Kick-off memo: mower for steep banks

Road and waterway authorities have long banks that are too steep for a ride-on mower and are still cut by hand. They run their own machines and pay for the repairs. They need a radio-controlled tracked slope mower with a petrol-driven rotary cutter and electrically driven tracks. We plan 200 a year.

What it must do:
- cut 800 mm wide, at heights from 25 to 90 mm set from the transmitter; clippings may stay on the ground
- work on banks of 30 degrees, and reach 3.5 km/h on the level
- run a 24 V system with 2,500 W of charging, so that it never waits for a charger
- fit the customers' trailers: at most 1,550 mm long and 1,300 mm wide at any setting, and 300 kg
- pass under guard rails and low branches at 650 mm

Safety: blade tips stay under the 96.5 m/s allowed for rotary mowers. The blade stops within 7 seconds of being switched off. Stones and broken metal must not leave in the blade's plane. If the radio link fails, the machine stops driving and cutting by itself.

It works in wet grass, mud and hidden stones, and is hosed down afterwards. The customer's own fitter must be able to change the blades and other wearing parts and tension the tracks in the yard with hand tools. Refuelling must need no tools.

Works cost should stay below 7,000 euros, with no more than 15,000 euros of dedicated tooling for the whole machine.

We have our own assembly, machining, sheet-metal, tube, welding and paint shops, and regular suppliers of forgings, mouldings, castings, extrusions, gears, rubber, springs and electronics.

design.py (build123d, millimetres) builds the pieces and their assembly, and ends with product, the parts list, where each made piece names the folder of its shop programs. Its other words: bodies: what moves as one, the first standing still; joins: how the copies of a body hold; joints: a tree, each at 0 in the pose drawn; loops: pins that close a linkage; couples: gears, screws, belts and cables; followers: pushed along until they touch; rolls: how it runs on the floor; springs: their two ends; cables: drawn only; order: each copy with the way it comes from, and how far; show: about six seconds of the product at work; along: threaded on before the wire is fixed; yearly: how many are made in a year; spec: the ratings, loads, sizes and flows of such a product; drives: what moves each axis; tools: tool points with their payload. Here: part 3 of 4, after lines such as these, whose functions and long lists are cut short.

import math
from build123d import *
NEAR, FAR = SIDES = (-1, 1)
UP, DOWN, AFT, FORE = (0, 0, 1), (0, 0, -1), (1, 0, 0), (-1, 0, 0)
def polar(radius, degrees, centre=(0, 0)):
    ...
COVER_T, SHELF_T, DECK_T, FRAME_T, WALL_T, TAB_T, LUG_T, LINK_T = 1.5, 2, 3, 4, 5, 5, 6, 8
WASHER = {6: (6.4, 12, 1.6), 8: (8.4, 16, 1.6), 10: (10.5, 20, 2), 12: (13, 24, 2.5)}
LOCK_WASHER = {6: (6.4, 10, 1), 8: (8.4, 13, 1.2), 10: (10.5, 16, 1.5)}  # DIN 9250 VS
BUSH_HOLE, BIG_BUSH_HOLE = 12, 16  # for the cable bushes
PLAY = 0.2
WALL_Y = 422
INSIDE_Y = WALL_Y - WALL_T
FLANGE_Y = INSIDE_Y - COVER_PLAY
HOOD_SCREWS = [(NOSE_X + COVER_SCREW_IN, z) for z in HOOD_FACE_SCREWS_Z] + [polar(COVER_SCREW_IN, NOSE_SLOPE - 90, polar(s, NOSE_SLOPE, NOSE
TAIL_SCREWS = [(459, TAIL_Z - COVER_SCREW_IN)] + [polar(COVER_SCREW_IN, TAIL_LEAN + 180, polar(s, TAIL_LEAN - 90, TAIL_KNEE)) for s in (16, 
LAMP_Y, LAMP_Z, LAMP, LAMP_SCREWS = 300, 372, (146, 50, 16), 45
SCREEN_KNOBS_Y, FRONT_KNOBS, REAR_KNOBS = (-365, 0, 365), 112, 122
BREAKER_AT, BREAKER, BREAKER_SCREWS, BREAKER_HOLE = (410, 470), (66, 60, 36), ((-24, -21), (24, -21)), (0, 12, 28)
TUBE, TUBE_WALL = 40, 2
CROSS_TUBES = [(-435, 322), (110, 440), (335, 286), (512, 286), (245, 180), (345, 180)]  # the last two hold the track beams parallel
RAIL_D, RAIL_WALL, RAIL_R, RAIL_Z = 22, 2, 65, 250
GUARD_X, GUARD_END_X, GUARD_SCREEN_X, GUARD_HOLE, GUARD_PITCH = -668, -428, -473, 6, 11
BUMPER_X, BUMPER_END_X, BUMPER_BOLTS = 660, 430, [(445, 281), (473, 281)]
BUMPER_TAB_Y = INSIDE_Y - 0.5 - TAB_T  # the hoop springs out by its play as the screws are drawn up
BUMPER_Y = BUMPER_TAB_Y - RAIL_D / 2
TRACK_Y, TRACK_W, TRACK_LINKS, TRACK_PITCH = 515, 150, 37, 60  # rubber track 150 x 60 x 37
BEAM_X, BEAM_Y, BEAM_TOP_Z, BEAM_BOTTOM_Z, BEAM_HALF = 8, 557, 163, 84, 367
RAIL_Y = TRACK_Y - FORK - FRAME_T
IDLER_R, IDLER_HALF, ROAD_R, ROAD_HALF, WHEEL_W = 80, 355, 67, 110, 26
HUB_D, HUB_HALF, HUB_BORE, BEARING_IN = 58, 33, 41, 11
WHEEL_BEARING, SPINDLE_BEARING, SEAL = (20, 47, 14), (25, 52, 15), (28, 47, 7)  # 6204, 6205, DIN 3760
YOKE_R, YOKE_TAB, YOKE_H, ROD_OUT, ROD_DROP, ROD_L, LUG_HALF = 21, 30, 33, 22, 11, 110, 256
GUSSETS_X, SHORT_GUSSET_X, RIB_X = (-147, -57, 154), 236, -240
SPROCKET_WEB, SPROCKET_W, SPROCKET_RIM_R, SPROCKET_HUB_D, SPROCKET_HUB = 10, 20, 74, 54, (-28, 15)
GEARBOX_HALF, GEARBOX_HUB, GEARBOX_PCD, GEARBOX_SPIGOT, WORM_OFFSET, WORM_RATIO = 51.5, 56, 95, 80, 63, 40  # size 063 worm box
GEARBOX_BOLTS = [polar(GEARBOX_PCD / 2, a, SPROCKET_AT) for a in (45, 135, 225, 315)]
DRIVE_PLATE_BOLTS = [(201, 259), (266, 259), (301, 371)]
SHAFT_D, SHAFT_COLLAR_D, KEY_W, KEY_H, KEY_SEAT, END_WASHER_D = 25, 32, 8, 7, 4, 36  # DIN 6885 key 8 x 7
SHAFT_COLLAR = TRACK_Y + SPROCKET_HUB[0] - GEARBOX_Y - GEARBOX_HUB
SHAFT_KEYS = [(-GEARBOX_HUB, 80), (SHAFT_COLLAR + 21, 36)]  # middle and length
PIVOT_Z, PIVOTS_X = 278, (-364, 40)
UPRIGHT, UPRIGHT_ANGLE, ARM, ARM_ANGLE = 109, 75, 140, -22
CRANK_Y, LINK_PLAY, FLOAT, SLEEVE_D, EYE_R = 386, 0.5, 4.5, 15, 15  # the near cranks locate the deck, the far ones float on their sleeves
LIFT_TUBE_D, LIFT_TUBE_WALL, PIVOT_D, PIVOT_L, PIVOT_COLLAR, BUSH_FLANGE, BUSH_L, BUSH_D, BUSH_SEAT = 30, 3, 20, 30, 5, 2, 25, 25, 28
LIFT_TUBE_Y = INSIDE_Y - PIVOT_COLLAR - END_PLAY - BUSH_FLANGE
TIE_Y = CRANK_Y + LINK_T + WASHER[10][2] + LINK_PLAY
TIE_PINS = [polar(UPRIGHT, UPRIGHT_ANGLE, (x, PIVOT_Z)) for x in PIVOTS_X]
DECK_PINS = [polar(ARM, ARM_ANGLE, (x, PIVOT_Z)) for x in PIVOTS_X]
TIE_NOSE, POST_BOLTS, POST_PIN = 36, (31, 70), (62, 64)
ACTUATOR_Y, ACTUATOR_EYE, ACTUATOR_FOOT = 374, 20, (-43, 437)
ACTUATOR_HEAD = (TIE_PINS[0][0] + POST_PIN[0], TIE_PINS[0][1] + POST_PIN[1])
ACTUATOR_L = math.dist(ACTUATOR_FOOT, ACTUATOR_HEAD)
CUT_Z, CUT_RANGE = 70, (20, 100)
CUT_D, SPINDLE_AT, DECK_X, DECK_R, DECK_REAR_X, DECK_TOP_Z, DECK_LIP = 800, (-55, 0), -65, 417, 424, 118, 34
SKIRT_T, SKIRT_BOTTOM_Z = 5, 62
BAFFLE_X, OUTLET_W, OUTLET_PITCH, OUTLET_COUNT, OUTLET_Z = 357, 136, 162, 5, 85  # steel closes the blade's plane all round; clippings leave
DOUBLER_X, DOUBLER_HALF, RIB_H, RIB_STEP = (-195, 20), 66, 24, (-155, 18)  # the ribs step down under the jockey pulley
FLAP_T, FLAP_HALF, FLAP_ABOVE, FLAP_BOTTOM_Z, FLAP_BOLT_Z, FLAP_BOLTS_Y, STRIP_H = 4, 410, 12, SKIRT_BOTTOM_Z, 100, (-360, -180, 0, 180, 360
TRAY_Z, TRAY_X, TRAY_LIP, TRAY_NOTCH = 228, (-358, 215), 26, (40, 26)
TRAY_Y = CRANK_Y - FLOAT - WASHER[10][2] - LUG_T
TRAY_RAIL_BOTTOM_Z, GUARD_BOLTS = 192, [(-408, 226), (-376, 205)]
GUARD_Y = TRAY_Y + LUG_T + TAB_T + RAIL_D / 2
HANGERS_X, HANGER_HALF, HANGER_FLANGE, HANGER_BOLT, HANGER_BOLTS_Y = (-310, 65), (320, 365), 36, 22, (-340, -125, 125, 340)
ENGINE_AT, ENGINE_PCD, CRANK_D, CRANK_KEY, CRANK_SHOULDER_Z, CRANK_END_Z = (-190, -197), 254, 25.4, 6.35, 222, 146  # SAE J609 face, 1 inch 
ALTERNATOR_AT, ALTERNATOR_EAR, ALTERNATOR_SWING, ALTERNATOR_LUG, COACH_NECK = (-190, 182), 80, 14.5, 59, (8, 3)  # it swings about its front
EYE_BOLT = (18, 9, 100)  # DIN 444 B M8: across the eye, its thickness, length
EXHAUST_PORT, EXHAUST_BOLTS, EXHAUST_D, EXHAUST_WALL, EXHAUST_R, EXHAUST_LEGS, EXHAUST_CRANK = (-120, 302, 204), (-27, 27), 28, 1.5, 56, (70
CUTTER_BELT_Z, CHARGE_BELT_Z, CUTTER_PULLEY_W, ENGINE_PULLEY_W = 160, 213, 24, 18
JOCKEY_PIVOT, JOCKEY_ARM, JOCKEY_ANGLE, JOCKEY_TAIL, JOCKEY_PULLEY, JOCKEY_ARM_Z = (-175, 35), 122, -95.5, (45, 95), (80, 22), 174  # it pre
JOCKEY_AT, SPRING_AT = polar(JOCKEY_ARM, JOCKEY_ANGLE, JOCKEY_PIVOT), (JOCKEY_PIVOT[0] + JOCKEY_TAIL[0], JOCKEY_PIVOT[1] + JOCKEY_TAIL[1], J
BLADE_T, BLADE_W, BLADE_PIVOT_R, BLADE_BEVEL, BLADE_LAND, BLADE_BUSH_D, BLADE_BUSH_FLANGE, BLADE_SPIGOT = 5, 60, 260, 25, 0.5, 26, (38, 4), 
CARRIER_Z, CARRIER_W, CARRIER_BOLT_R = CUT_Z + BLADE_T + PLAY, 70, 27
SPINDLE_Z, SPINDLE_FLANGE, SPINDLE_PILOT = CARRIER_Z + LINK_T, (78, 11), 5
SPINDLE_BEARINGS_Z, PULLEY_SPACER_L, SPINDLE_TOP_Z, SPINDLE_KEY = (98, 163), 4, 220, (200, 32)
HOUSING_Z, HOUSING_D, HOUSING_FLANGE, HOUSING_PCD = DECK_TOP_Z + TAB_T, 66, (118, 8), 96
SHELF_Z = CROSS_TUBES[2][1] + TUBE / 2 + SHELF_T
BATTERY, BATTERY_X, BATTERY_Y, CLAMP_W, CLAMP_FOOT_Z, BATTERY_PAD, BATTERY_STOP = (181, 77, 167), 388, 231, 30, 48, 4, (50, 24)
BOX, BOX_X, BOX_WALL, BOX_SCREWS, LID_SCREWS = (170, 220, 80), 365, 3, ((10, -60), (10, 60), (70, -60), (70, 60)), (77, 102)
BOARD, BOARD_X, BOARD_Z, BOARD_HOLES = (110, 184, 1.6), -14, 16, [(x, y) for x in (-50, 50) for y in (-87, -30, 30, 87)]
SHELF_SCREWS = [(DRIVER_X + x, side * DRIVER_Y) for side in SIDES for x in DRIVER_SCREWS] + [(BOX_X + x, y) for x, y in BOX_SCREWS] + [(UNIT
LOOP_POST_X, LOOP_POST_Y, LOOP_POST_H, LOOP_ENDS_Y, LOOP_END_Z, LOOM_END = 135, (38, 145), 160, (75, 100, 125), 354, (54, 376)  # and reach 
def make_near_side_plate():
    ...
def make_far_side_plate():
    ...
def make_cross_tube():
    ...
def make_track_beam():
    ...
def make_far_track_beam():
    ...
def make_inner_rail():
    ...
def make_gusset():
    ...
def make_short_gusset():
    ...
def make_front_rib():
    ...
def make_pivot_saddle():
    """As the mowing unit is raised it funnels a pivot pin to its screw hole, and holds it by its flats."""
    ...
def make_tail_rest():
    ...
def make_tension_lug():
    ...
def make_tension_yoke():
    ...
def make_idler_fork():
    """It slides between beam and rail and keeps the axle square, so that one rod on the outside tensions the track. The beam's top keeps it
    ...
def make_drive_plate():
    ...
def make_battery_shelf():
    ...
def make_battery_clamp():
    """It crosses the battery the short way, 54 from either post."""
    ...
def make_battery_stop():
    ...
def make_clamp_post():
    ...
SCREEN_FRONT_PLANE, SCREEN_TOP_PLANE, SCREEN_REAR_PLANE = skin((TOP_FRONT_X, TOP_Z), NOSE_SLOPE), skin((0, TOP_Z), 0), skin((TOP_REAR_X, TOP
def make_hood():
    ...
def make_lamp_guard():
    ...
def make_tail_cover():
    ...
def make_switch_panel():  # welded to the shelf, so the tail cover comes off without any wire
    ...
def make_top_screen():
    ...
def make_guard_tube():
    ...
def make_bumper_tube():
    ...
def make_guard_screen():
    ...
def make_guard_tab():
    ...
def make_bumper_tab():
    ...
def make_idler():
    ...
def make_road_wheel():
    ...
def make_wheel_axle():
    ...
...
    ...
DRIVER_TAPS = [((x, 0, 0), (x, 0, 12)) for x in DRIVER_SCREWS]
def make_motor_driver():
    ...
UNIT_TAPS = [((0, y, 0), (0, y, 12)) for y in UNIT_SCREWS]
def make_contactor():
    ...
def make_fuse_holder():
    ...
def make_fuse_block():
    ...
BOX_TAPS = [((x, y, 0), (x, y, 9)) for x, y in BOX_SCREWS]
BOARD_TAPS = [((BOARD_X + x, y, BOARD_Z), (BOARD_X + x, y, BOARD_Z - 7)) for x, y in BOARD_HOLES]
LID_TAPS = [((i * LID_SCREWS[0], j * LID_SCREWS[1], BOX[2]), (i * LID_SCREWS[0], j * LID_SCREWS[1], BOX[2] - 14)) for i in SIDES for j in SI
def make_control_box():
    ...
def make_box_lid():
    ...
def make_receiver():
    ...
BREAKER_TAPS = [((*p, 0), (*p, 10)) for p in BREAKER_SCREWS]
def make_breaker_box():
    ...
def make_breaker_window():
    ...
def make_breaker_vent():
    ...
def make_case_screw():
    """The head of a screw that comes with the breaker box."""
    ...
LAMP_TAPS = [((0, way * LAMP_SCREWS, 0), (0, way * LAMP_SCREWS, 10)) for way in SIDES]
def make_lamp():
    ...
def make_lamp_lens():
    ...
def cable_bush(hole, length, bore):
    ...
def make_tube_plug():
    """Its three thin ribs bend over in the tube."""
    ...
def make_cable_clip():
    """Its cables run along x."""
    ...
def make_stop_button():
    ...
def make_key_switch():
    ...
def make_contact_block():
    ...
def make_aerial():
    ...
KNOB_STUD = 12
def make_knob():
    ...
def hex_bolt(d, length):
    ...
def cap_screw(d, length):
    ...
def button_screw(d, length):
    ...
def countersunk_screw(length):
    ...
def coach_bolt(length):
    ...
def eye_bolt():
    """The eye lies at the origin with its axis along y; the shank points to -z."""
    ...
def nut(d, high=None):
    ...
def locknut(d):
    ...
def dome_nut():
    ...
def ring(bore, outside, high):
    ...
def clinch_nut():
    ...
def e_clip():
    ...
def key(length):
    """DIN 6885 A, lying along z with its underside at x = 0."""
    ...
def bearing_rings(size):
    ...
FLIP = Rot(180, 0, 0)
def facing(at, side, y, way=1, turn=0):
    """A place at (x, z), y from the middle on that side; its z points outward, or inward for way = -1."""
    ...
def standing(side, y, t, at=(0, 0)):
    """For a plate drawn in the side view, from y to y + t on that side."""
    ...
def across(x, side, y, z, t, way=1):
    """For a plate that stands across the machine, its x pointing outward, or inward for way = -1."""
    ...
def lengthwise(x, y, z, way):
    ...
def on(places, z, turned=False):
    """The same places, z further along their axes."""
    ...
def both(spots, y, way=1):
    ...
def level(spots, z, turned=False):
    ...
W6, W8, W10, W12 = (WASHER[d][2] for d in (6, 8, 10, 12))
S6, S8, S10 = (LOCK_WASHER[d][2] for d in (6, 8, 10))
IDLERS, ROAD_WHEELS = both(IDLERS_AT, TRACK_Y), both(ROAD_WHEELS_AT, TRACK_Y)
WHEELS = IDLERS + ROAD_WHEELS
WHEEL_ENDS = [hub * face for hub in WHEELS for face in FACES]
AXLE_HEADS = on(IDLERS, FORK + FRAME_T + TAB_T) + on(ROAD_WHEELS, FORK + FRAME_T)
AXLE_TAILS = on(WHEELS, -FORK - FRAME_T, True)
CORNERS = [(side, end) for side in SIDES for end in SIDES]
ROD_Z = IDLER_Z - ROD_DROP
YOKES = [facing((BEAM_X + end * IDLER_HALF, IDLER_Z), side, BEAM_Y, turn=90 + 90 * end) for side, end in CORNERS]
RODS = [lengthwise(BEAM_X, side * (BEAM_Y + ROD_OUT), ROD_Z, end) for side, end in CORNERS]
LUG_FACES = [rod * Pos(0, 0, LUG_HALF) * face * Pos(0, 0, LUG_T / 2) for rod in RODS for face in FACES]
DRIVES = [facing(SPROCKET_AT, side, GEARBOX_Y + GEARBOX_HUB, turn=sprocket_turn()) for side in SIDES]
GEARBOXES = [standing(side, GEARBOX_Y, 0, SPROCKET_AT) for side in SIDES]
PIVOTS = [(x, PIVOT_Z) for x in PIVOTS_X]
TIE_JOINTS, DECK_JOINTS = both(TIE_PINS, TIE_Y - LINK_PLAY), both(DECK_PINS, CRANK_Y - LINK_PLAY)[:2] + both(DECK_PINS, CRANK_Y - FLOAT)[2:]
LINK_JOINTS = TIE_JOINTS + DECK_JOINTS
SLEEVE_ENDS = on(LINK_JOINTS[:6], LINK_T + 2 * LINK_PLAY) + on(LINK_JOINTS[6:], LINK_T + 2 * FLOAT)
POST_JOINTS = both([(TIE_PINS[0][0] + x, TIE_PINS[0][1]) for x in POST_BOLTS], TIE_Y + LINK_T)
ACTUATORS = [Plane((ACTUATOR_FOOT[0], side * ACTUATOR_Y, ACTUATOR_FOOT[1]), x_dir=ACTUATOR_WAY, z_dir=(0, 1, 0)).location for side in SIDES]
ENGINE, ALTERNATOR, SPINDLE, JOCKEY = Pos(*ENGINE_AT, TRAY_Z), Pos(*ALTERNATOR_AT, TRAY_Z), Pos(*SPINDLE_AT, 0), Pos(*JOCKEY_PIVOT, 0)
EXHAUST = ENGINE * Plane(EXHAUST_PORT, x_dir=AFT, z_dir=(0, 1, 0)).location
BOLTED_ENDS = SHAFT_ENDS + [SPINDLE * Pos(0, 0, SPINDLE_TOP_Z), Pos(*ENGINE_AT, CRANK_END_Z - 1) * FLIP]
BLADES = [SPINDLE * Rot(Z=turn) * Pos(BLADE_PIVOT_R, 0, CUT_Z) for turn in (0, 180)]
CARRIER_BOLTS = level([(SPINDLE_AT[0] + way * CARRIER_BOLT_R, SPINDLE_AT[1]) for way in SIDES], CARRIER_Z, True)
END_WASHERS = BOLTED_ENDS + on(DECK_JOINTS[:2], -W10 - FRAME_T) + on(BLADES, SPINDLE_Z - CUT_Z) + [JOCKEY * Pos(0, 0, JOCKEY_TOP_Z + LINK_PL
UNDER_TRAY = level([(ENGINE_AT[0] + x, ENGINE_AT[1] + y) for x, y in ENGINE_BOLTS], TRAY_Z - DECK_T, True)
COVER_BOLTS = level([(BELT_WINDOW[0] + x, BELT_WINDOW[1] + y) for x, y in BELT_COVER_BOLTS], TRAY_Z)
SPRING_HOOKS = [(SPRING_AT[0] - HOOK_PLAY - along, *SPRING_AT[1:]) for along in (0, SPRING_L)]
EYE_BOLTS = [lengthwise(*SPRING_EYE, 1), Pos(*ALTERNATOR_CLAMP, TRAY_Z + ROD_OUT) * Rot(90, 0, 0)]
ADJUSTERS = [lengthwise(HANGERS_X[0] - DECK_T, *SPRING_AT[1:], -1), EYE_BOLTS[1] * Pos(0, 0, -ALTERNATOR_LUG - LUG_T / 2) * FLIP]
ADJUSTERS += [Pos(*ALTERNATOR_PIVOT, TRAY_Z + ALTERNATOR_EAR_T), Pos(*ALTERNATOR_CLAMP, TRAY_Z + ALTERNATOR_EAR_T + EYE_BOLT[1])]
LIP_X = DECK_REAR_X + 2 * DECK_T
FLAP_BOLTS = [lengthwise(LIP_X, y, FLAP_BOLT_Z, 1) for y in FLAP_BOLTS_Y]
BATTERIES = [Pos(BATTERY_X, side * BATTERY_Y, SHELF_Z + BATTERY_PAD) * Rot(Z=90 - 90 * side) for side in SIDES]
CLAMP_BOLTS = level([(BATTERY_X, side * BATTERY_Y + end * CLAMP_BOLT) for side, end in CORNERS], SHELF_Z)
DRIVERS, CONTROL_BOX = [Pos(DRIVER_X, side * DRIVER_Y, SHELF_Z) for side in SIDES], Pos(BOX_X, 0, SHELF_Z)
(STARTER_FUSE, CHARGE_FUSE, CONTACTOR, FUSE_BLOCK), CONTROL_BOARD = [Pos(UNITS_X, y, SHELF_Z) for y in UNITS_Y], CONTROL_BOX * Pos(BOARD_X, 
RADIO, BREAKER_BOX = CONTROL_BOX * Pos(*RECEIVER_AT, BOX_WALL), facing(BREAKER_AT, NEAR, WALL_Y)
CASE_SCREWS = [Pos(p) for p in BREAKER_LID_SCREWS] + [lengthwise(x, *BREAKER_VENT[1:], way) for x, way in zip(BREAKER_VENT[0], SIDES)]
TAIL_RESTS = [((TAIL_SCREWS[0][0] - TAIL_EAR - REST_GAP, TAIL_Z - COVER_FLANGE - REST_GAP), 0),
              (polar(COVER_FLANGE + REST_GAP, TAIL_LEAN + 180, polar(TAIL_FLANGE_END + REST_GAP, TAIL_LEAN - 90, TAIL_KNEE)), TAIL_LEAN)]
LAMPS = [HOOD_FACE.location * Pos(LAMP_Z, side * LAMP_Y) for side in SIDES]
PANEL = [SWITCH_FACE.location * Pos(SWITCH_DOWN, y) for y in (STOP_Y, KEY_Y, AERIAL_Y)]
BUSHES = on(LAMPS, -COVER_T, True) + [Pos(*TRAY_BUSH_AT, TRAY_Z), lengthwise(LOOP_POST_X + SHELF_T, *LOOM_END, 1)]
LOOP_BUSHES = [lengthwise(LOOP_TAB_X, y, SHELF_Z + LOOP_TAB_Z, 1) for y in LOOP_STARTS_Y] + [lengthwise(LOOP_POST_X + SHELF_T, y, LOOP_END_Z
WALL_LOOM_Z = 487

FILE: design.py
CLIPS = [Pos(CROSS_TUBES[1][0], y, CROSS_TUBES[1][1] + TUBE / 2) * Rot(Z=90) for y in (-270, -140, 140, 270)] + [lengthwise(CROSS_TUBES[0][0] - TUBE / 2, y, CROSS_TUBES[0][1], -1) for y in (-190, 0, 190)]
CLIPS += [facing((x, WALL_LOOM_Z), NEAR, INSIDE_Y, -1) for x in (10, -240)]
SCREEN_FIXINGS = [plane.location * Pos(x, y) for plane, x in ((SCREEN_FRONT_PLANE, -FRONT_KNOBS), (SCREEN_REAR_PLANE, REAR_KNOBS)) for y in SCREEN_KNOBS_Y]

if __name__ == "__main__":
    cross_tube, inner_rail, gusset, short_gusset, front_rib = make_cross_tube(), make_inner_rail(), make_gusset(), make_short_gusset(), make_front_rib()
    pivot_saddle, tail_rest, battery_stop, idler_fork, idler_spacer = make_pivot_saddle(), make_tail_rest(), make_battery_stop(), make_idler_fork(), make_idler_spacer()
    floating_sleeve, deck_rib, contact_block, case_screw, draw_bolt, ear_bolt = make_floating_sleeve(), make_deck_rib(), make_contact_block(), make_case_screw(), eye_bolt(), coach_bolt(45)
    tension_lug, tension_yoke, drive_plate, drive_shaft, end_washer = make_tension_lug(), make_tension_yoke(), make_drive_plate(), make_drive_shaft(), make_end_washer()
    idler, road_wheel, wheel_axle, wheel_spacer, sprocket, track = make_idler(), make_road_wheel(), make_wheel_axle(), make_wheel_spacer(), make_sprocket(), make_track()
    gearbox, worm_wheel, track_motor, motor_rotor = make_gearbox(), make_worm_wheel(), make_track_motor(), make_motor_rotor()
    lift_shaft, bell_crank, tie_bar, actuator_post, link_sleeve = make_lift_shaft(), make_bell_crank(), make_tie_bar(), make_actuator_post(), make_link_sleeve()
    pivot_pin, pivot_bush, actuator_pin, actuator_stud = make_pivot_pin(), make_pivot_bush(), make_actuator_pin(), make_actuator_stud()
    actuator_body, actuator_tube, actuator_rod = make_actuator_body(), make_actuator_tube(), make_actuator_rod()
    tray_rail, deck_hanger, guard_tab, bumper_tab, blade, blade_bush = make_tray_rail(), make_deck_hanger(), make_guard_tab(), make_bumper_tab(), make_blade(), make_blade_bush()
    battery, battery_clamp, clamp_post, motor_driver = make_battery(), make_battery_clamp(), make_clamp_post(), make_motor_driver()
    battery_pad, fuse_holder, small_bush, big_bush, cable_clip = make_battery_pad(), make_fuse_holder(), cable_bush(BUSH_HOLE, DECK_T, 9), cable_bush(BIG_BUSH_HOLE, DECK_T, 10.4), make_cable_clip()
    lamp, lamp_lens, lamp_guard, thumb_knob, tube_plug = make_lamp(), make_lamp_lens(), make_lamp_guard(), make_knob(), make_tube_plug()
    (wheel_inner, wheel_outer), (spindle_inner, spindle_outer), seal = bearing_rings(WHEEL_BEARING), bearing_rings(SPINDLE_BEARING), ring(*SEAL)
    washer, lock, clinch, clip, m10_nut, cap_nut = {d: ring(*size) for d, size in WASHER.items()}, {d: locknut(d) for d in WASHER}, clinch_nut(), e_clip(), nut(10), dome_nut()
    serrated = {d: ring(*size) for d, size in LOCK_WASHER.items()}
    bolt = {size: hex_bolt(*size) for size in ((6, 16), (6, 20), (6, 60), (8, 20), (8, 25), (8, 30), (8, 45), (10, 20), (10, 30), (10, 35), (10, 40), (10, 45), (10, 90), (12, 120))}
    button = {size: button_screw(*size) for size in ((3, 6), (5, 8), (5, 10), (5, 12), (6, 14), (8, 14), (8, 25))}
    cap = {size: cap_screw(*size) for size in ((4, 16), (12, 25), (12, 110))}
    keys, rod, blade_screw, panel_nut = [key(length) for _, length in SHAFT_KEYS], unit([on_z(10, -ROD_L, 0)]), countersunk_screw(35), nut(22)

    assembly = Compound(children=[
        Location((0, -WALL_Y, 0)) * make_near_side_plate(),  # Near side plate-1
        Location((0, WALL_Y, 0)) * make_far_side_plate(),  # Far side plate-1
        *[Pos(x, 0, z) * cross_tube for x, z in CROSS_TUBES],  # Cross tube
        Location((BEAM_X, 0, 0)) * make_track_beam(),  # Track beam-1
        Location((BEAM_X, 0, 0)) * make_far_track_beam(),  # Far track beam-1
        *[standing(side, RAIL_Y, FRAME_T, (BEAM_X, 0)) * inner_rail for side in SIDES],  # Inner rail
        *[across(x, side, WALL_Y, BEAM_TOP_Z, FRAME_T) * gusset for side in SIDES for x in GUSSETS_X],  # Gusset
        *[across(SHORT_GUSSET_X, side, WALL_Y, BEAM_TOP_Z, FRAME_T) * short_gusset for side in SIDES],  # Short gusset
        *[across(RIB_X, side, WALL_Y, BEAM_TOP_Z, FRAME_T) * front_rib for side in SIDES],  # Front rib
        *[across(BEAM_X + end * LUG_HALF, side, BEAM_Y, ROD_Z, LUG_T) * tension_lug for side, end in CORNERS],  # Tension lug
        *[standing(side, INSIDE_Y - FRAME_T, FRAME_T, at) * pivot_saddle for side in SIDES for at in PIVOTS],  # Pivot saddle
        *[standing(side, INSIDE_Y - LUG_T, LUG_T, at) * Rot(Z=turn) * tail_rest for side in SIDES for at, turn in TAIL_RESTS],  # Tail rest
        Location((0, 0, SHELF_Z - SHELF_T)) * make_battery_shelf(),  # Battery shelf-1
        *[lengthwise(BATTERY_X + end * (BATTERY[0] / 2 + PLAY), side * BATTERY_Y, SHELF_Z, end) * battery_stop for side, end in CORNERS],  # Battery stop
        Location() * make_switch_panel(),  # Switch panel-1

        *[place * idler for place in IDLERS],  # Idler
        *[place * road_wheel for place in ROAD_WHEELS],  # Road wheel
        *[place * wheel_axle for place in WHEELS],  # Wheel axle
        *[place * wheel_inner for place in on(WHEEL_ENDS, BEARING_IN)],  # Wheel bearing inner
        *[place * wheel_outer for place in on(WHEEL_ENDS, BEARING_IN)],  # Wheel bearing outer
        *[place * idler_spacer for place in on(WHEEL_ENDS[:8], BEARING_IN + WHEEL_BEARING[2])],  # Idler spacer
        *[place * wheel_spacer for place in on(WHEEL_ENDS[8:], BEARING_IN + WHEEL_BEARING[2])],  # Wheel spacer
        *[place * idler_fork for place in on(YOKES, TRACK_Y - BEAM_Y)],  # Idler fork
        *[place * seal for place in on(WHEEL_ENDS, HUB_HALF - SEAL[2])],  # Wheel seal
        *[place * washer[12] for place in AXLE_HEADS + AXLE_TAILS],  # Axle washer
        *[place * bolt[12, 120] for place in on(AXLE_HEADS[:4], W12)],  # Idler bolt
        *[place * cap[12, 110] for place in on(AXLE_HEADS[4:], W12)],  # Road wheel bolt
        *[place * lock[12] for place in on(AXLE_TAILS, W12)],  # Axle nut
        *[place * tension_yoke for place in YOKES],  # Tension yoke
        *[place * rod for place in on(RODS, IDLER_HALF - YOKE_TAB + TAB_T)],  # Tension rod
        *[place * m10_nut for place in on(RODS, IDLER_HALF - YOKE_TAB, True)],  # Yoke nut
        *[place * washer[10] for place in LUG_FACES],  # Tension washer
        *[place * m10_nut for place in on(LUG_FACES, W10)],  # Tension nut
        *[standing(side, TRACK_Y, 0) * track for side in SIDES],  # Track

        *[standing(side, INSIDE_Y - LINK_T, LINK_T) * drive_plate for side in SIDES],  # Drive plate
        *[place * button[8, 14] for place in both(DRIVE_PLATE_BOLTS, WALL_Y)],  # Drive plate screw
        *[place * gearbox for place in GEARBOXES],  # Gearbox
        *[place * track_motor for place in GEARBOXES],  # Track motor
        *[place * motor_rotor for place in GEARBOXES],  # Motor rotor
        *[place * worm_wheel for place in on(DRIVES, -GEARBOX_HUB)],  # Worm wheel
        *[place * button[8, 25] for place in both(GEARBOX_BOLTS, WALL_Y)],  # Gearbox screw
        *[place * drive_shaft for place in DRIVES],  # Drive shaft
        *[place * Pos(SHAFT_D / 2 - KEY_SEAT, 0, SHAFT_KEYS[0][0]) * keys[0] for place in DRIVES],  # Gearbox key
        *[place * Pos(SHAFT_D / 2 - KEY_SEAT, 0, SHAFT_KEYS[1][0]) * keys[1] for place in DRIVES],  # Sprocket key
        *[place * sprocket for place in on(DRIVES, SHAFT_COLLAR - SPROCKET_HUB[0])],  # Sprocket
        *[place * end_washer for place in END_WASHERS],  # End washer
        *[place * serrated[10] for place in on(BOLTED_ENDS, FRAME_T)],  # End lock washer
        *[place * bolt[10, 20] for place in on(BOLTED_ENDS, FRAME_T + S10)],  # End bolt

        *[facing(at, NEAR, LIFT_TUBE_Y, -1) * lift_shaft for at in PIVOTS],  # Lift shaft
        *[standing(side, CRANK_Y, LINK_T, at) * bell_crank for side in SIDES for at in PIVOTS],  # Bell crank
        *[place * pivot_bush for place in both(PIVOTS, LIFT_TUBE_Y + BUSH_FLANGE, -1) + [JOCKEY * Pos(0, 0, JOCKEY_SEAT_Z)]],  # Pivot bush
        *[place * pivot_pin for place in both(PIVOTS, INSIDE_Y, -1)],  # Pivot pin
        *[place * washer[12] for place in both(PIVOTS, WALL_Y)],  # Pivot washer
        *[place * cap[12, 25] for place in both(PIVOTS, WALL_Y + W12)],  # Pivot screw
        *[standing(side, TIE_Y, LINK_T, TIE_PINS[0]) * tie_bar for side in SIDES],  # Tie bar
        *[standing(side, TIE_Y - LUG_T, LUG_T, TIE_PINS[0]) * actuator_post for side in SIDES],  # Actuator post
        *[place * bolt[10, 30] for place in POST_JOINTS[::2]],  # Post bolt
        *[place * bolt[10, 30] for place in POST_JOINTS[1::2]],  # Black post bolt
        *[place * lock[10] for place in on(POST_JOINTS, -LINK_T - LUG_T, True)],  # Post nut
        *[place * link_sleeve for place in LINK_JOINTS[:6]],  # Link sleeve
        *[place * floating_sleeve for place in LINK_JOINTS[6:]],  # Floating sleeve
        *[place * washer[10] for place in on(LINK_JOINTS, -W10) + SLEEVE_ENDS],  # Link washer
        *[place * bolt[10, 35] for place in on(SLEEVE_ENDS[:4], W10)],  # Link bolt
        *[place * bolt[10, 40] for place in on(SLEEVE_ENDS[4:], W10)],  # Deck link bolt
        *[place * lock[10] for place in on(TIE_JOINTS, -W10 - LINK_T, True) + both(DECK_PINS, TRAY_Y, -1)],  # Link nut
        *[place * actuator_pin for place in both([ACTUATOR_HEAD], TIE_Y - LUG_T, -1)],  # Actuator pin
        *[place * serrated[10] for place in both([ACTUATOR_HEAD], TIE_Y)],  # Pin lock washer
        *[place * m10_nut for place in both([ACTUATOR_HEAD], TIE_Y + S10)],  # Pin nut
        *[place * actuator_stud for place in both([ACTUATOR_FOOT], INSIDE_Y, -1)],  # Actuator stud
        *[place * cap_nut for place in both([ACTUATOR_FOOT], WALL_Y)],  # Stud nut
        *[place * clip for place in both([ACTUATOR_HEAD, ACTUATOR_FOOT], ACTUATOR_Y - ACTUATOR_EYE / 2 - PLAY - 0.05, -1)],  # Pin clip
        *[place * actuator_body for place in ACTUATORS],  # Actuator body
        *[place * actuator_tube for place in ACTUATORS],  # Actuator tube
        *[place * Pos(ACTUATOR_L, 0, 0) * actuator_rod for place in ACTUATORS],  # Actuator rod

        Location((0, 0, DECK_TOP_Z)) * make_deck_top(),  # Deck top-1
        Location((DECK_X, 0, SKIRT_BOTTOM_Z)) * make_deck_skirt(),  # Deck skirt-1
        lengthwise(BAFFLE_X, 0, 0, 1) * make_deck_baffle(),  # Deck baffle-1
        Location((0, 0, DECK_TOP_Z)) * make_deck_doubler(),  # Deck doubler-1
        *[standing(side, DOUBLER_HALF, LINK_T, (0, DECK_TOP_Z)) * deck_rib for side in SIDES],  # Deck rib
        *[Pos(x, 0, DECK_TOP_Z) * Rot(Z=90 - 90 * way) * deck_hanger for x, way in zip(HANGERS_X, SIDES)],  # Deck hanger
        lengthwise(LIP_X, 0, FLAP_BOLT_Z, 1) * make_debris_flap(),  # Debris flap-1
        lengthwise(LIP_X + FLAP_T, 0, FLAP_BOLT_Z, 1) * make_flap_strip(),  # Flap strip-1
        *[place * bolt[6, 20] for place in on(FLAP_BOLTS, FLAP_T + DECK_T)],  # Flap bolt
        *[place * lock[6] for place in on(FLAP_BOLTS, -DECK_T, True)],  # Flap nut
        Location((0, 0, TRAY_Z)) * make_engine_tray(),  # Engine tray-1
        Location((*BELT_WINDOW, TRAY_Z)) * make_belt_cover(),  # Belt cover-1
        *[place * clinch for place in on(COVER_BOLTS, -DECK_T, True)],  # Tray nut
        *[place * bolt[6, 16] for place in on(COVER_BOLTS, SHELF_T)],  # Cover bolt
        *[standing(side, TRAY_Y, LUG_T) * tray_rail for side in SIDES],  # Tray rail
        Location((LOOP_POST_X, 0, TRAY_Z)) * make_cable_post(),  # Cable post-1
        Plane((ALTERNATOR_CLAMP[0], ALTERNATOR_CLAMP[1] + ALTERNATOR_LUG - LUG_T / 2, TRAY_Z), x_dir=UP, z_dir=(0, 1, 0)).location * tension_lug,  # Alternator lug-1
        *[place * bolt[8, 20] for place in level(HANGER_BOLTS, TRAY_Z)],  # Hanger bolt
        *[place * lock[8] for place in level(HANGER_BOLTS, TRAY_Z - 2 * DECK_T, True)],  # Hanger nut
        SPINDLE * Pos(0, 0, HOUSING_Z) * make_spindle_housing(),  # Spindle housing-1
        *[place * bolt[8, 30] for place in level(HOUSING_BOLTS, HOUSING_Z + HOUSING_FLANGE[1])],  # Housing bolt
        *[place * lock[8] for place in level(HOUSING_BOLTS, DECK_TOP_Z - DECK_T, True)],  # Housing nut
        *[SPINDLE * Pos(0, 0, z) * spindle_inner for z in SPINDLE_BEARINGS_Z],  # Spindle bearing inner
        *[SPINDLE * Pos(0, 0, z) * spindle_outer for z in SPINDLE_BEARINGS_Z],  # Spindle bearing outer
        SPINDLE * Pos(0, 0, SPINDLE_BEARINGS_Z[0] + SPINDLE_BEARING[2]) * make_spindle_spacer(),  # Spindle spacer-1

        SPINDLE * Pos(0, 0, SPINDLE_BEARINGS_Z[1] + SPINDLE_BEARING[2]) * make_pulley_spacer(),  # Pulley spacer-1
        SPINDLE * Pos(0, 0, SPINDLE_Z) * make_spindle(),  # Spindle-1
        SPINDLE * Pos(SHAFT_D / 2 - KEY_SEAT, 0, SPINDLE_KEY[0]) * key(SPINDLE_KEY[1]),  # Spindle key-1
        SPINDLE * Pos(0, 0, CUTTER_BELT_Z) * make_cutter_pulley(),  # Cutter pulley-1
        SPINDLE * Pos(0, 0, CARRIER_Z) * make_blade_carrier(),  # Blade carrier-1
        *[place * serrated[10] for place in CARRIER_BOLTS],  # Carrier lock washer
        *[place * bolt[10, 20] for place in on(CARRIER_BOLTS, S10)],  # Carrier bolt
        *[place * blade for place in BLADES],  # Blade
        *[place * blade_bush for place in on(BLADES, -PLAY - BLADE_BUSH_FLANGE[1])],  # Blade bush
        *[place * blade_screw for place in on(BLADES, -PLAY - BLADE_BUSH_FLANGE[1], True)],  # Blade screw
        *[place * lock[10] for place in on(BLADES, SPINDLE_Z - CUT_Z + FRAME_T)],  # Blade nut
        JOCKEY * Pos(0, 0, HOUSING_Z) * make_jockey_post(),  # Jockey post-1
        END_WASHERS[-1] * Pos(0, 0, FRAME_T) * bolt[10, 90],  # Jockey post bolt-1
        JOCKEY * Pos(0, 0, JOCKEY_SEAT_Z + BUSH_FLANGE) * make_jockey_hub(),  # Jockey hub-1
        JOCKEY * Pos(0, 0, JOCKEY_ARM_Z) * make_jockey_arm(),  # Jockey arm-1
        Location((*JOCKEY_AT, CUTTER_BELT_Z)) * make_jockey_pulley(),  # Jockey pulley-1
        Location((*JOCKEY_AT, CUTTER_BELT_Z)) * make_jockey_bearing(),  # Jockey bearing-1
        Location((*JOCKEY_AT, CUTTER_BELT_Z - CUTTER_PULLEY_W / 2)) * FLIP * bolt[10, 45],  # Jockey bolt-1
        *[place * lock[10] for place in (JOCKEY * Pos(0, 0, DECK_TOP_Z - DECK_T) * FLIP, Pos(*JOCKEY_AT, JOCKEY_TOP_Z))],  # Jockey nut
        lengthwise(*SPRING_HOOKS[0], -1) * Rot(Z=90) * make_jockey_spring(),  # Jockey spring-1
        *[place * draw_bolt for place in EYE_BOLTS],  # Eye bolt
        *[place * ear_bolt for place in level([ALTERNATOR_PIVOT, ALTERNATOR_CLAMP], TRAY_Z - DECK_T, True)],  # Ear bolt
        *[place * washer[8] for place in ADJUSTERS],  # Adjuster washer
        *[place * lock[8] for place in on(ADJUSTERS, W8)],  # Adjuster nut
        lengthwise(HANGERS_X[0], *SPRING_AT[1:], 1) * nut(8),  # Jam nut-1
        Location((0, 0, CUTTER_BELT_Z)) * make_cutter_belt(),  # Cutter belt-1
        Location((0, 0, CHARGE_BELT_Z)) * make_charge_belt(),  # Alternator belt-1
        ENGINE * make_engine_block(),  # Engine-1
        ENGINE * make_engine_shroud(),  # Engine shroud-1
        ENGINE * make_fuel_tank(),  # Fuel tank-1
        ENGINE * make_air_filter(),  # Air filter-1
        ENGINE * make_silencer(),  # Silencer-1
        EXHAUST * make_exhaust_flange(),  # Exhaust flange-1
        ENGINE * Pos(EXHAUST_PORT) * make_tail_pipe(),  # Tail pipe-1
        *[EXHAUST * Pos(x, 0, TAB_T) * serrated[6] for x in EXHAUST_BOLTS],  # Exhaust lock washer
        *[EXHAUST * Pos(x, 0, TAB_T + S6) * bolt[6, 16] for x in EXHAUST_BOLTS],  # Exhaust bolt
        ENGINE * make_crankshaft(),  # Crankshaft-1
        Location((ENGINE_AT[0] + CRANK_D / 2 - 3.6, ENGINE_AT[1], 0)) * make_crank_key(),  # Crank key-1
        Location((*ENGINE_AT, CHARGE_BELT_Z)) * make_engine_pulley(),  # Engine pulley-1
        Location((*ENGINE_AT, 0)) * make_clutch_rotor(),  # Clutch pulley-1
        Location((*ENGINE_AT, 0)) * make_clutch_field(),  # Clutch coil-1
        Location((*STAY, STAY_END_Z)) * make_clutch_stay(),  # Clutch stay-1
        Location((*STAY, TRAY_Z)) * bolt[8, 45],  # Stay bolt-1
        Location((*STAY, STAY_END_Z)) * FLIP * lock[8],  # Stay nut-1
        ALTERNATOR * make_alternator(),  # Alternator-1
        ALTERNATOR * make_alternator_rotor(),  # Alternator rotor-1
        *[place * washer[8] for place in UNDER_TRAY],  # Mounting washer
        *[place * serrated[8] for place in on(UNDER_TRAY, W8)],  # Mounting lock washer
        *[place * bolt[8, 20] for place in on(UNDER_TRAY, W8 + S8)],  # Mounting bolt

        Location((0, 0, RAIL_Z)) * make_guard_tube(),  # Guard tube-1
        Location((0, 0, RAIL_Z - COVER_T / 2)) * make_guard_screen(),  # Guard screen-1
        *[standing(side, TRAY_Y + LUG_T, TAB_T) * guard_tab for side in SIDES],  # Guard tab
        *[place * bolt[8, 25] for place in both(GUARD_BOLTS, TRAY_Y + LUG_T + TAB_T)],  # Guard bolt
        *[place * lock[8] for place in both(GUARD_BOLTS, TRAY_Y, -1)],  # Guard nut
        Location((0, 0, RAIL_Z)) * make_bumper_tube(),  # Bumper tube-1
        *[standing(side, BUMPER_TAB_Y, TAB_T) * bumper_tab for side in SIDES],  # Bumper tab
        *[place * button[8, 25] for place in both(BUMPER_BOLTS, WALL_Y)],  # Bumper screw
        *[place * lock[8] for place in both(BUMPER_BOLTS, BUMPER_TAB_Y, -1)],  # Bumper nut
        *[lengthwise(x, side * y, RAIL_Z, way) * tube_plug for x, y, way in ((GUARD_END_X, GUARD_Y, 1), (BUMPER_END_X, BUMPER_Y, -1)) for side in SIDES],  # Tube plug
        Location() * make_hood(),  # Hood-1
        *[place * washer[6] for place in both(HOOD_SCREWS, WALL_Y)],  # Hood washer
        *[place * button[6, 14] for place in both(HOOD_SCREWS, WALL_Y + W6)],  # Hood screw
        *[place * clinch for place in both(HOOD_SCREWS, FLANGE_Y - COVER_T, -1) + on(SCREEN_FIXINGS[:3], -COVER_T, True)],  # Hood nut
        *[place * lamp for place in LAMPS],  # Lamp
        *[place * lamp_lens for place in LAMPS],  # Lamp lens
        *[place * lamp_guard for place in LAMPS],  # Lamp guard
        *[place * Pos(0, way * LAMP_SCREWS, -COVER_T) * FLIP * button[5, 10] for place in LAMPS for way in SIDES],  # Lamp screw
        Location() * make_tail_cover(),  # Tail cover-1
        *[place * clinch for place in both(TAIL_SCREWS, FLANGE_Y - COVER_T, -1) + on(SCREEN_FIXINGS[3:], -COVER_T, True)],  # Tail nut
        Location() * make_top_screen(),  # Top screen-1
        *[place * thumb_knob for place in both(TAIL_SCREWS, WALL_Y) + on(SCREEN_FIXINGS, COVER_T)],  # Knob

        *[place * battery_pad for place in BATTERIES],  # Battery pad
        *[place * battery for place in BATTERIES],  # Battery
        *[place * battery_clamp for place in BATTERIES],  # Battery clamp
        *[place * clamp_post for place in CLAMP_BOLTS],  # Clamp post
        *[place * clinch for place in on(CLAMP_BOLTS, -SHELF_T, True)],  # Shelf nut
        *[place * bolt[6, 60] for place in on(CLAMP_BOLTS, BATTERY_PAD + CLAMP_FOOT_Z)],  # Clamp bolt
        *[place * motor_driver for place in DRIVERS],  # Motor driver
        CONTACTOR * make_contactor(),  # Contactor-1
        CHARGE_FUSE * fuse_holder,  # Charge fuse-1
        STARTER_FUSE * fuse_holder,  # Starter fuse-1
        FUSE_BLOCK * make_fuse_block(),  # Fuse block-1
        CONTROL_BOX * make_control_box(),  # Control box-1
        *[place * button[5, 8] for place in level(SHELF_SCREWS, SHELF_Z - SHELF_T, True)],  # Shelf screw
        CONTROL_BOARD * make_control_board(),  # Control board-1
        *[CONTROL_BOARD * Pos(x, y, BOARD[2]) * button[3, 6] for x, y in BOARD_HOLES],  # Board screw
        RADIO * make_receiver(),  # Receiver-1
        CONTROL_BOX * Pos(0, 0, BOX[2]) * make_box_lid(),  # Box lid-1
        *[CONTROL_BOX * Pos(top) * Pos(0, 0, 5) * cap[4, 16] for top, _ in LID_TAPS],  # Lid screw
        BREAKER_BOX * make_breaker_box(),  # Breaker box-1
        BREAKER_BOX * make_breaker_window(),  # Breaker window-1
        BREAKER_BOX * make_breaker_vent(),  # Breaker vent-1
        *[BREAKER_BOX * place * case_screw for place in CASE_SCREWS],  # Case screw
        *[BREAKER_BOX * Pos(x, y, -WALL_T) * FLIP * button[5, 12] for x, y in BREAKER_SCREWS],  # Breaker screw
        BREAKER_BOX * Pos(*BREAKER_HOLE[:2], -WALL_T) * FLIP * cable_bush(BREAKER_HOLE[2], WALL_T, 25),  # Breaker bush-1
        *[place * small_bush for place in BUSHES],  # Cable bush
        *[place * big_bush for place in LOOP_BUSHES],  # Loop bush
        *[place * cable_clip for place in CLIPS],  # Cable clip
        PANEL[0] * make_stop_button(),  # Stop button-1
        PANEL[1] * make_key_switch(),  # Key switch-1
        *[place * contact_block for place in PANEL[:2]],  # Contact block
        PANEL[2] * make_aerial(),  # Aerial-1
        *[place * panel_nut for place in on(PANEL[:2], -DECK_T, True)],  # Switch nut
        PANEL[2] * Pos(0, 0, -DECK_T) * FLIP * nut(12, 6),  # Aerial nut-1
    ])


# ================================================================ the product
def some(name, *numbers):
    return [f"{name}-{n}" for n in numbers]


def every(name, count, first=1):
    return some(name, *range(first, first + count))


def firsts(*names):
    return [f"{name}-1" for name in names]


def nth(n, *names):
    return [f"{name}-{n}" for name in names]


def point(place, at=(0, 0, 0)):
    return list((place * Pos(at)).position)


def axis_of(place, way=1):
    return list(Plane(place).z_dir * way)


def put(copies, way=None, travel=40):
    return {"put": copies, **({"from": list(way), "travel": travel} if way else {})}


def led(copies, *moves):
    return {"put": copies, "path": [list(move) for move in moves]}


def built(name, steps, way, travel):
    return [{"group": name, "steps": steps}, put(["@" + name], way, travel)]


def arm_turn(cut):
    return ARM_ANGLE - math.degrees(math.asin((DECK_PINS[0][1] - PIVOT_Z + cut - CUT_Z) / ARM))


def stroke(cut):
    x, z = polar(UPRIGHT, UPRIGHT_ANGLE - arm_turn(cut), PIVOTS[0])
    return round(math.dist((x + POST_PIN[0], z + POST_PIN[1]), ACTUATOR_FOOT) - ACTUATOR_L, 1)


GREEN, BLACK, TEAL, ZINC = "#3cc814 paint", "#1c1c1e paint", "#1f5a64 paint", "zinc steel"
S235, S355, DC01, C45, FREE_CUTTING = "mild steel S235", "structural steel S355", "steel DC01", "steel C45", "free-cutting steel 11SMnPb30"
MADE = {
    (S355, GREEN): ["Near side plate", "Far side plate", "Track beam", "Far track beam", "Inner rail", "Gusset", "Short gusset", "Front rib", "Tension lug", "Pivot saddle", "Tail rest", "Switch panel"],
    (S235, GREEN): ["Cross tube"],
    (DC01, GREEN): ["Battery shelf", "Battery stop", "Hood", "Tail cover", "Lamp guard"],
    (DC01, "#38383b paint"): ["Top screen", "Guard screen"],
    (DC01, BLACK): ["Battery clamp", "Cable post", "Belt cover"],
    (S235, BLACK): ["Guard tube", "Bumper tube", "Lift shaft", "Jockey hub"],
    (S355, TEAL): ["Guard tab"],
    (S355, BLACK): ["Tension yoke", "Drive plate", "Bell crank", "Tie bar", "Actuator post", "Deck top", "Deck skirt", "Deck hanger", "Flap strip", "Engine tray", "Tray rail", "Blade carrier", "Bumper tab",
                    "Idler fork", "Deck baffle", "Deck doubler", "Deck rib", "Jockey arm", "Alternator lug"],
    (S355, ZINC): ["End washer"],
    (C45, ZINC): ["Idler", "Road wheel", "Wheel axle", "Pivot pin", "Spindle", "Spindle housing", "Jockey post"],
    (C45, "blackened steel"): ["Blade bush"],
    (FREE_CUTTING, ZINC): ["Wheel spacer", "Idler spacer", "Spindle spacer", "Pulley spacer", "Clutch stay", "Engine pulley", "Clamp post"],
    ("alloy steel 42CrMo4", ZINC): ["Drive shaft", "Actuator pin", "Actuator stud"],
    ("stainless steel 304", "stainless steel"): ["Exhaust flange", "Tail pipe"],
    ("ductile iron", BLACK): ["Sprocket"],
    ("aluminium 6061-T6", "anodised aluminium"): ["Cutter pulley"],
    ("spring steel", ZINC): ["Jockey spring"],
    ("phosphor bronze", "bronze"): ["Link sleeve", "Floating sleeve"],
    ("acetal (POM)", "black plastic"): ["Pivot bush"],
    ("wear steel 450 HB", BLACK): ["Blade"],
    ("rubber NR", "black rubber"): ["Debris flap"],
    ("FR4", "green"): ["Control board"],
}
STANDARD = {
    "BEARING 6204": ["Wheel bearing inner", "Wheel bearing outer"],
    "ISO7089 M12": ["Axle washer", "Pivot washer"], "ISO7089 M10": ["Tension washer", "Link washer"], "ISO7089 M8": ["Mounting washer", "Adjuster washer"], "ISO7089 M6": ["Hood washer"],
    "ISO7040 M12": ["Axle nut"], "ISO7040 M10": ["Post nut", "Link nut", "Blade nut", "Jockey nut"], "ISO7040 M8": ["Hanger nut", "Housing nut", "Stay nut", "Guard nut", "Bumper nut", "Adjuster nut"], "ISO7040 M6": ["Flap nut"],
    "ISO4032 M8": ["Jam nut"], "ISO4032 M10": ["Tension nut", "Yoke nut", "Pin nut"], "ISO4035 M12": ["Aerial nut"], "DIN1587 M10": ["Stud nut"], "CLINCH M6": ["Hood nut", "Tail nut", "Shelf nut", "Tray nut"], "DIN6799 8": ["Pin clip"], f"ROD M10x{ROD_L}": ["Tension rod"],
    "ISO4017 M12x120": ["Idler bolt"], "ISO4017 M10x20": ["End bolt", "Carrier bolt"], "ISO4017 M10x30": ["Post bolt", "Black post bolt"], "ISO4017 M10x35": ["Link bolt"],
    "ISO4017 M10x40": ["Deck link bolt"], "ISO4017 M10x45": ["Jockey bolt"], "ISO4017 M10x90": ["Jockey post bolt"], "ISO4017 M8x30": ["Housing bolt"],
    "ISO4017 M6x16": ["Exhaust bolt", "Cover bolt"], "ISO4017 M8x20": ["Hanger bolt", "Mounting bolt"], "ISO4017 M8x25": ["Guard bolt"], "ISO4017 M8x45": ["Stay bolt"], "ISO4017 M6x20": ["Flap bolt"],
    "ISO4762 M12x110": ["Road wheel bolt"], "ISO4762 M12x25": ["Pivot screw"], "ISO4762 M4x16": ["Lid screw"], "ISO10642 M10x35": ["Blade screw"],
    "ISO7380 M8x14": ["Drive plate screw"], "ISO7380 M8x25": ["Gearbox screw", "Bumper screw"], "ISO7380 M6x14": ["Hood screw"], "ISO4017 M6x60": ["Clamp bolt"],
    "ISO7380 M5x8": ["Shelf screw"], "ISO7380 M5x10": ["Lamp screw"], "ISO7380 M5x12": ["Breaker screw"], "ISO7380 M3x6": ["Board screw"],
}
PLATING = dict.fromkeys(["Yoke nut", "Black post bolt", "Stud nut", "Road wheel bolt", "Pivot screw", "End bolt"], "blackened steel") | dict.fromkeys(["Hood screw", "Drive plate screw", "Gearbox screw", "Bumper screw"], ZINC)
GEARMOTOR = "brushless motor 24 V 1000 W, 3000 rpm rated and 4000 at most, with Hall sensors, spring brake and 40:1 worm gearbox size 063"
ACTUATOR = "linear actuator 24 V 2.5 A 1500 N, stroke 75, 185 closed, self-locking screw and two adjustable limit switches"
PETROL = "petrol engine 420 cc 12 hp, governed at 3600 rpm, upright shaft 25.4, 24 V starter, with tank, filter, guarded silencer and spark arrester"
CLUTCH, DYNAMO = "electromagnetic clutch-brake 24 V 50 W 80 N m with SPB pulley 118", "alternator 28 V 2500 W with regulator and SPA pulley 80"
ISOLATOR, LED_LAMP = "circuit breaker 150 A 48 V DC in an IP65 box with window", "LED lamp 24 V 9 W IP67"
FLAT_IDLER = "flat idler pulley 80 x 22 on a sealed ball bearing, bore 10"
male = lambda d, pitch, length: [{"male": True, "d": d, "pitch": pitch, "from": [0, 0, 0], "to": [0, 0, -length]}]
UNITS = {  # name: what it is, material, finish, grams, threads
    "Track": ("rubber track 150 x 60 x 37 with steel cores", "rubber", "#34363a rubber", 11500),
    "Wheel seal": ("shaft seal DIN 3760 28 x 47 x 7 NBR", "rubber NBR", "black rubber", 18),
    "Spindle bearing inner": ("sealed ball bearing 6205-2RS", "bearing steel 100Cr6", "steel", 45),
    "Spindle bearing outer": ("sealed ball bearing 6205-2RS", "bearing steel 100Cr6", "steel", 85),
    "Gearbox": (GEARMOTOR, "aluminium", "#2a2c30 paint", 3900, tapped(8, 1.25, GEARBOX_TAPS)),
    "Worm wheel": (GEARMOTOR, "bronze", "bronze", 1700),
    "Track motor": (GEARMOTOR, "aluminium", BLACK, 3500),
    "Motor rotor": (GEARMOTOR, "steel", "steel", 1900),
    "Gearbox key": ("parallel key DIN 6885 A 8 x 7 x 80", "steel", "steel", 34),
    "Sprocket key": ("parallel key DIN 6885 A 8 x 7 x 36", "steel", "steel", 15),
    "Spindle key": ("parallel key DIN 6885 A 8 x 7 x 32", "steel", "steel", 13),
    "Crank key": ("square key 6.35 x 70", "steel", "steel", 22),
    "Actuator body": (ACTUATOR, "aluminium", BLACK, 750),
    "Actuator tube": (ACTUATOR, "aluminium", "aluminium", 110),
    "Actuator rod": (ACTUATOR, "stainless steel", "stainless steel", 260),
    "Engine": (PETROL, "aluminium", "#2c2e31 paint", 16500, tapped(8, 1.25, ENGINE_TAPS)),
    "Engine shroud": (PETROL, "PP", "black plastic", 1900),
    "Fuel tank": (PETROL, "HDPE", "black plastic", 600),
    "Air filter": (PETROL, "PP", "black plastic", 700),
    "Silencer": (PETROL, "steel", BLACK, 1500, tapped(6, 1, SILENCER_TAPS)),
    "Crankshaft": (PETROL, "steel", "steel", 9300, tapped(10, 1.5, CRANK_TAP)),
    "Clutch pulley": (CLUTCH, "steel", ZINC, 2200),
    "Clutch coil": (CLUTCH, "steel", BLACK, 1100),
    "Alternator": (DYNAMO, "aluminium", "aluminium", 3300),
    "Alternator rotor": (DYNAMO, "steel", "steel", 2300),
    "Jockey pulley": (FLAT_IDLER, "steel", ZINC, 240),
    "Jockey bearing": (FLAT_IDLER, "steel", "steel", 110),
    "Eye bolt": ("eye bolt DIN 444 B M8 x 100", "steel", ZINC, 48, [{"male": True, "d": 8, "pitch": 1.25, "from": [0, 0, -12], "to": [0, 0, -EYE_BOLT[2]]}]),
    "Ear bolt": ("cup head bolt with short square neck ISO 8678 M8 x 45", "steel", ZINC, 24, [{"male": True, "d": 8, "pitch": 1.25, "from": [0, 0, -COACH_NECK[1]], "to": [0, 0, -45]}]),
    "Cutter belt": ("cogged wedge belt XPB 1000, 16.3 x 13", "rubber", "black rubber", 190),
    "Alternator belt": ("cogged wedge belt XPA 1082, 12.7 x 10", "rubber", "black rubber", 120),
    "Battery": ("sealed lead-acid battery 12 V 20.5 Ah, 181 x 77 x 167", "ABS", "black plastic", 6000),
    "Motor driver": ("brushless motor driver 24 V 60 A, limited to 100 A peak, with brake output, potted IP67", "aluminium", "aluminium", 750, tapped(5, 0.8, DRIVER_TAPS)),
    "Contactor": ("sealed DC contactor 250 A IP67, coil 24 V 0.5 A", "PA6", "black plastic", 400, tapped(5, 0.8, UNIT_TAPS)),
    "Charge fuse": ("bolt-in fuse 125 A in its holder", "PA6", "#c0281e plastic", 90, tapped(5, 0.8, UNIT_TAPS)),
    "Starter fuse": ("bolt-in fuse 60 A, slow, in its holder", "PA6", "#c0281e plastic", 90, tapped(5, 0.8, UNIT_TAPS)),
    "Fuse block": ("sealed fuse block 32 V with minus bar: two blade fuses 7.5 A and a self-resetting breaker 10 A", "PA6", "black plastic", 140, tapped(5, 0.8, UNIT_TAPS)),
    "Battery pad": ("self-adhesive EPDM foam pad 171 x 67 x 6", "foam", "black rubber", 9),
    "Cable bush": ("rubber cable bush for a 12 mm hole", "rubber EPDM", "black rubber", 1),
    "Loop bush": ("clamping rubber cable bush for a 16 mm hole", "rubber EPDM", "black rubber", 2),
    "Breaker bush": ("rubber cable bush for a 28 mm hole", "rubber EPDM", "black rubber", 3),
    "Cable clip": ("self-adhesive cable clip 20 x 20", "PA6", "black plastic", 2),
    "Tube plug": ("ribbed plug for round tube 22 x 2", "LDPE", "black plastic", 2),
    "Control box": ("enclosure 220 x 170 x 80 IP65 with inserts and eleven cable glands", "ABS", "grey plastic", 380, tapped(5, 0.8, BOX_TAPS) + tapped(3, 0.5, BOARD_TAPS) + tapped(4, 0.7, LID_TAPS)),
    "Box lid": ("enclosure lid 220 x 170 with gasket", "ABS", "grey plastic", 170),
    "Receiver": ("radio receiver 2.4 GHz, 8 channels, serial output, 5 V", "ABS", "black plastic", 17),
    "Breaker box": (ISOLATOR, "ABS", "#e6ebf0 plastic", 160, tapped(5, 0.8, BREAKER_TAPS)),
    "Breaker window": (ISOLATOR, "PC", "#4a4658 plastic", 15),
    "Breaker vent": (ISOLATOR, "PA6", "black plastic", 12),
    "Case screw": (ISOLATOR, "steel", ZINC, 0.4),
    "Lamp": (LED_LAMP, "aluminium", BLACK, 220, tapped(5, 0.8, LAMP_TAPS)),
    "Lamp lens": (LED_LAMP, "PC", "#d8dde0 plastic", 18),
    "Stop button": ("emergency stop button 22 mm, latching, 24 V 10 A, IP65", "PA6", "#d01818 plastic", 45, male(22, 1.5, 14)),
    "Key switch": ("key switch 22 mm, 24 V 10 A, IP65", "zinc", "chrome", 60, male(22, 1.5, 14)),
    "Contact block": ("contact block 24 V 10 A for 22 mm switches, clip-on, with IP65 rear cover", "PA6", "grey plastic", 30),
    "Aerial": ("stub aerial 2.4 GHz on an M12 stud", "ABS", "black plastic", 30, male(12, 1.75, 14)),
    "Switch nut": ("panel nut M22 x 1.5", "PA6", "black plastic", 3, tapped(22, 1.5, [((0, 0, 0), (0, 0, 5))])),
    "Knob": ("fluted thumb knob 23 with stud M6 x 12", "PA6", "black plastic", 12, male(6, 1, KNOB_STUD)),
}
UNITS |= {name: ("serrated lock washer DIN 9250 VS {} x {} x {}".format(*LOCK_WASHER[d]), "spring steel", "blackened steel", grams)
          for name, d, grams in (("End lock washer", 10, 1.3), ("Carrier lock washer", 10, 1.3), ("Pin lock washer", 10, 1.3), ("Mounting lock washer", 8, 0.8), ("Exhaust lock washer", 6, 0.4))}
pieces = {name: {"folder": name.lower().replace(" ", "_"), "material": material, "finish": finish} for (material, finish), names in MADE.items() for name in names}
pieces["Alternator lug"]["folder"] = pieces["Tension lug"]["folder"]
pieces |= {name: {"bought": size, **({"finish": PLATING[name]} if name in PLATING else {})} for size, names in STANDARD.items() for name in names}
pieces |= {name: dict(zip(("bought", "material", "finish", "grams", "threads"), row)) for name, row in UNITS.items()}
pieces["Tube plug"]["flexible"] = True

HANDS = [(1, "near", NEAR, "Near side plate-1"), (2, "far", FAR, "Far side plate-1")]
WHEEL_NAMES = [f"{hand} {end} {kind}" for kind in ("idler", "road wheel") for hand in ("near", "far") for end in ("front", "rear")]
WHEEL_COPIES = every("Idler", 4) + every("Road wheel", 4)
pair = lambda name, n: some(name, 2 * n - 1, 2 * n)
link_sleeve_of = lambda n: some("Link sleeve", n) if n <= 6 else some("Floating sleeve", n - 6)
link_bolt_of = lambda n: some("Link bolt", n) if n <= 4 else some("Deck link bolt", n - 4)
link_set = lambda *numbers: [c for n in numbers for c in link_sleeve_of(n) + link_bolt_of(n) + some("Link washer", n, n + 8) + some("Link nut", n)]
BEAMS, PACKINGS, BLADE_WASHERS, JOCKEY_CAP = firsts("Track beam", "Far track beam"), some("End washer", 7, 8), some("End washer", 9, 10), some("End washer", 11)
ribs_of = lambda n: every("Gusset", 3, 3 * n - 2) + nth(n, "Short gusset", "Front rib")
ENGINE_PARTS = firsts("Engine", "Engine shroud", "Fuel tank", "Air filter", "Silencer")

bodies = {"frame": firsts("Near side plate")}
bodies |= {name: [copy] + pair("Wheel bearing outer", n) + pair("Wheel seal", n) for n, (name, copy) in enumerate(zip(WHEEL_NAMES, WHEEL_COPIES), 1)}
for n, hand, side, _ in HANDS:
    bodies[f"{hand} sprocket"] = nth(n, "Sprocket", "Drive shaft", "Gearbox key", "Sprocket key", "Worm wheel") + pair("End washer", n) + pair("End lock washer", n) + pair("End bolt", n)
    bodies[f"{hand} rotor"] = nth(n, "Motor rotor")
    bodies[f"{hand} tie bar"] = nth(n, "Tie bar", "Actuator post", "Post bolt", "Black post bolt", "Actuator pin", "Pin lock washer", "Pin nut") + pair("Post nut", n) + some("Pin clip", 2 * n - 1)
    bodies[f"{hand} actuator"] = nth(n, "Actuator body", "Actuator tube")
    bodies[f"{hand} rod"] = nth(n, "Actuator rod")
for n, end in enumerate(("front", "rear"), 1):
    bodies[f"{end} lift shaft"] = nth(n, "Lift shaft") + some("Bell crank", n, n + 2) + some("Pivot bush", n, n + 2) + link_set(n, n + 2)
bodies["deck"] = (firsts("Deck top", "Deck skirt", "Deck baffle", "Deck doubler", "Debris flap", "Flap strip", "Engine tray", "Belt cover", "Cable post", "Alternator lug", "Spindle housing", "Exhaust flange", "Tail pipe", "Cutter belt", "Alternator belt",
                         "Clutch coil", "Clutch stay", "Stay bolt", "Stay nut", "Alternator", "Jockey post", "Jockey post bolt", "Jockey nut", "Jockey spring", "Jam nut", "Guard tube", "Guard screen")
                  + [c for name, count in (("Deck hanger", 2), ("Deck rib", 2), ("Flap bolt", 5), ("Flap nut", 5), ("Tray rail", 2), ("Hanger bolt", 8), ("Hanger nut", 8), ("Housing bolt", 4), ("Housing nut", 4), ("Spindle bearing outer", 2),
                                           ("Mounting washer", 4), ("Mounting lock washer", 4), ("Mounting bolt", 4), ("Eye bolt", 2), ("Ear bolt", 2), ("Adjuster washer", 4), ("Adjuster nut", 4),
                                           ("Exhaust lock washer", 2), ("Exhaust bolt", 2), ("Tray nut", 3), ("Cover bolt", 3), ("Guard tab", 2), ("Guard bolt", 4), ("Guard nut", 4), ("Tube plug", 2)) for c in every(name, count)]
                  + ENGINE_PARTS + link_set(5, 6, 7, 8) + PACKINGS + JOCKEY_CAP + some("Cable bush", 3, 4) + every("Loop bush", 3, 4))
bodies |= {"jockey": firsts("Jockey arm", "Jockey hub", "Jockey bearing", "Jockey bolt") + ["Jockey nut-2", "Pivot bush-5"], "jockey pulley": ["Jockey pulley-1"]}
bodies["crankshaft"] = firsts("Crankshaft", "Crank key", "Engine pulley", "Clutch pulley") + nth(6, "End washer", "End lock washer", "End bolt")
bodies["spindle"] = (firsts("Spindle", "Spindle spacer", "Pulley spacer", "Spindle key", "Cutter pulley", "Blade carrier") + nth(5, "End washer", "End lock washer", "End bolt") + BLADE_WASHERS
                     + [c for name in ("Spindle bearing inner", "Carrier lock washer", "Carrier bolt", "Blade bush", "Blade screw", "Blade nut") for c in every(name, 2)])
bodies |= {"first blade": ["Blade-1"], "second blade": ["Blade-2"], "alternator rotor": ["Alternator rotor-1"]}

# The six end bolts only clamp: keys carry the torque, and serrated washers lock the bolts for either way of turning.
# Screws with neither locknut nor lock washer get medium thread locker, the knobs excepted. Link bolts take 30 N m, for their bronze sleeves.
# The blades are paired by weight to 1 g, and the rotor is balanced on a cone before it is bolted on.
joins = [[tube, wall, "weld"] for tube in every("Cross tube", len(CROSS_TUBES)) for *_, wall in HANDS] + [["Battery shelf-1", tube, "weld"] for tube in some("Cross tube", 3, 4)]
for n, hand, side, wall in HANDS:
    joins += [[copy, BEAMS[n - 1], "weld"] for copy in [f"Inner rail-{n}", *ribs_of(n), *pair("Tension lug", n)]] + [[copy, f"Inner rail-{n}", "weld"] for copy in ribs_of(n)]
    joins += [[copy, wall, "weld"] for copy in [BEAMS[n - 1], *ribs_of(n), *pair("Pivot saddle", n), *pair("Tail rest", n)]] + [[copy, "Battery shelf-1", "weld"] for copy in pair("Battery stop", n)]
    joins += [[f"Deck rib-{n}", copy, "weld"] for copy in firsts("Deck top", "Deck doubler") + every("Deck hanger", 2)]
    joins += [[f"{a}-{n}", f"{b}-1", "weld"] for a, b in (("Tray rail", "Engine tray"), ("Deck hanger", "Deck top"), ("Guard tab", "Guard tube"), ("Bumper tab", "Bumper tube"), ("Lamp guard", "Hood"))]
    joins += [[f"{name}-{k}", f"Lift shaft-{n}", how] for name, how in (("Bell crank", "weld"), ("Pivot bush", "press")) for k in (n, n + 2)] + [[f"Spindle bearing outer-{n}", "Spindle housing-1", "press"]]
joins += [[f"Cable bush-{n}", sheet, "press"] for n, sheet in enumerate(("Hood-1", "Hood-1", "Engine tray-1", "Cable post-1"), 1)] + [["Breaker bush-1", "Near side plate-1", "press"]]
joins += [[f"Loop bush-{n}", sheet, "press"] for n, sheet in enumerate(3 * ["Battery shelf-1"] + 3 * ["Cable post-1"], 1)] + [["Pivot bush-5", "Jockey hub-1", "press"]]
joins += [[contacts, switch, "clamp"] for contacts, switch in zip(every("Contact block", 2), firsts("Stop button", "Key switch"))]
joins += [[plug, tube, "press"] for n, tube in enumerate(firsts("Guard tube", "Bumper tube"), 1) for plug in pair("Tube plug", n)]
joins += [[f"Cable clip-{n}", seat, "glue"] for n, seat in enumerate(4 * ["Cross tube-2"] + 3 * ["Cross tube-1"] + 2 * ["Near side plate-1"], 1)] + [[pad, "Battery shelf-1", "glue"] for pad in every("Battery pad", 2)]
joins += [["Deck skirt-1", "Deck top-1", "weld"], ["Switch panel-1", "Battery shelf-1", "weld"], ["Exhaust flange-1", "Tail pipe-1", "weld"], ["Guard screen-1", "Guard tube-1", "weld"], ["Receiver-1", "Control box-1", "glue"]]
joins += [[f"{a}-1", f"{b}-1", "weld"] for a, b in (("Deck baffle", "Deck top"), ("Deck baffle", "Deck skirt"), ("Deck doubler", "Deck top"), ("Cable post", "Engine tray"), ("Alternator lug", "Engine tray"), ("Jockey arm", "Jockey hub"))]
joins += [[copy, hub, "press"] for n, hub in enumerate(WHEEL_COPIES, 1) for copy in pair("Wheel bearing outer", n) + pair("Wheel seal", n)]
joins += [[copy, sheet, "press"] for name, count, sheet in (("Hood nut", 13, "Hood-1"), ("Tail nut", 9, "Tail cover-1"), ("Shelf nut", 4, "Battery shelf-1"), ("Tray nut", 3, "Engine tray-1")) for copy in every(name, count)]

Y = [0, 1, 0]
spot = lambda at, y=0: [at[0], y, at[1]]
hinge = lambda name, base, at, axis, **more: {"name": name, "type": "hinge", "on": base, "moves": name, "at": list(at), "axis": list(axis), **more}
STROKE = [stroke(cut) for cut in CUT_RANGE]
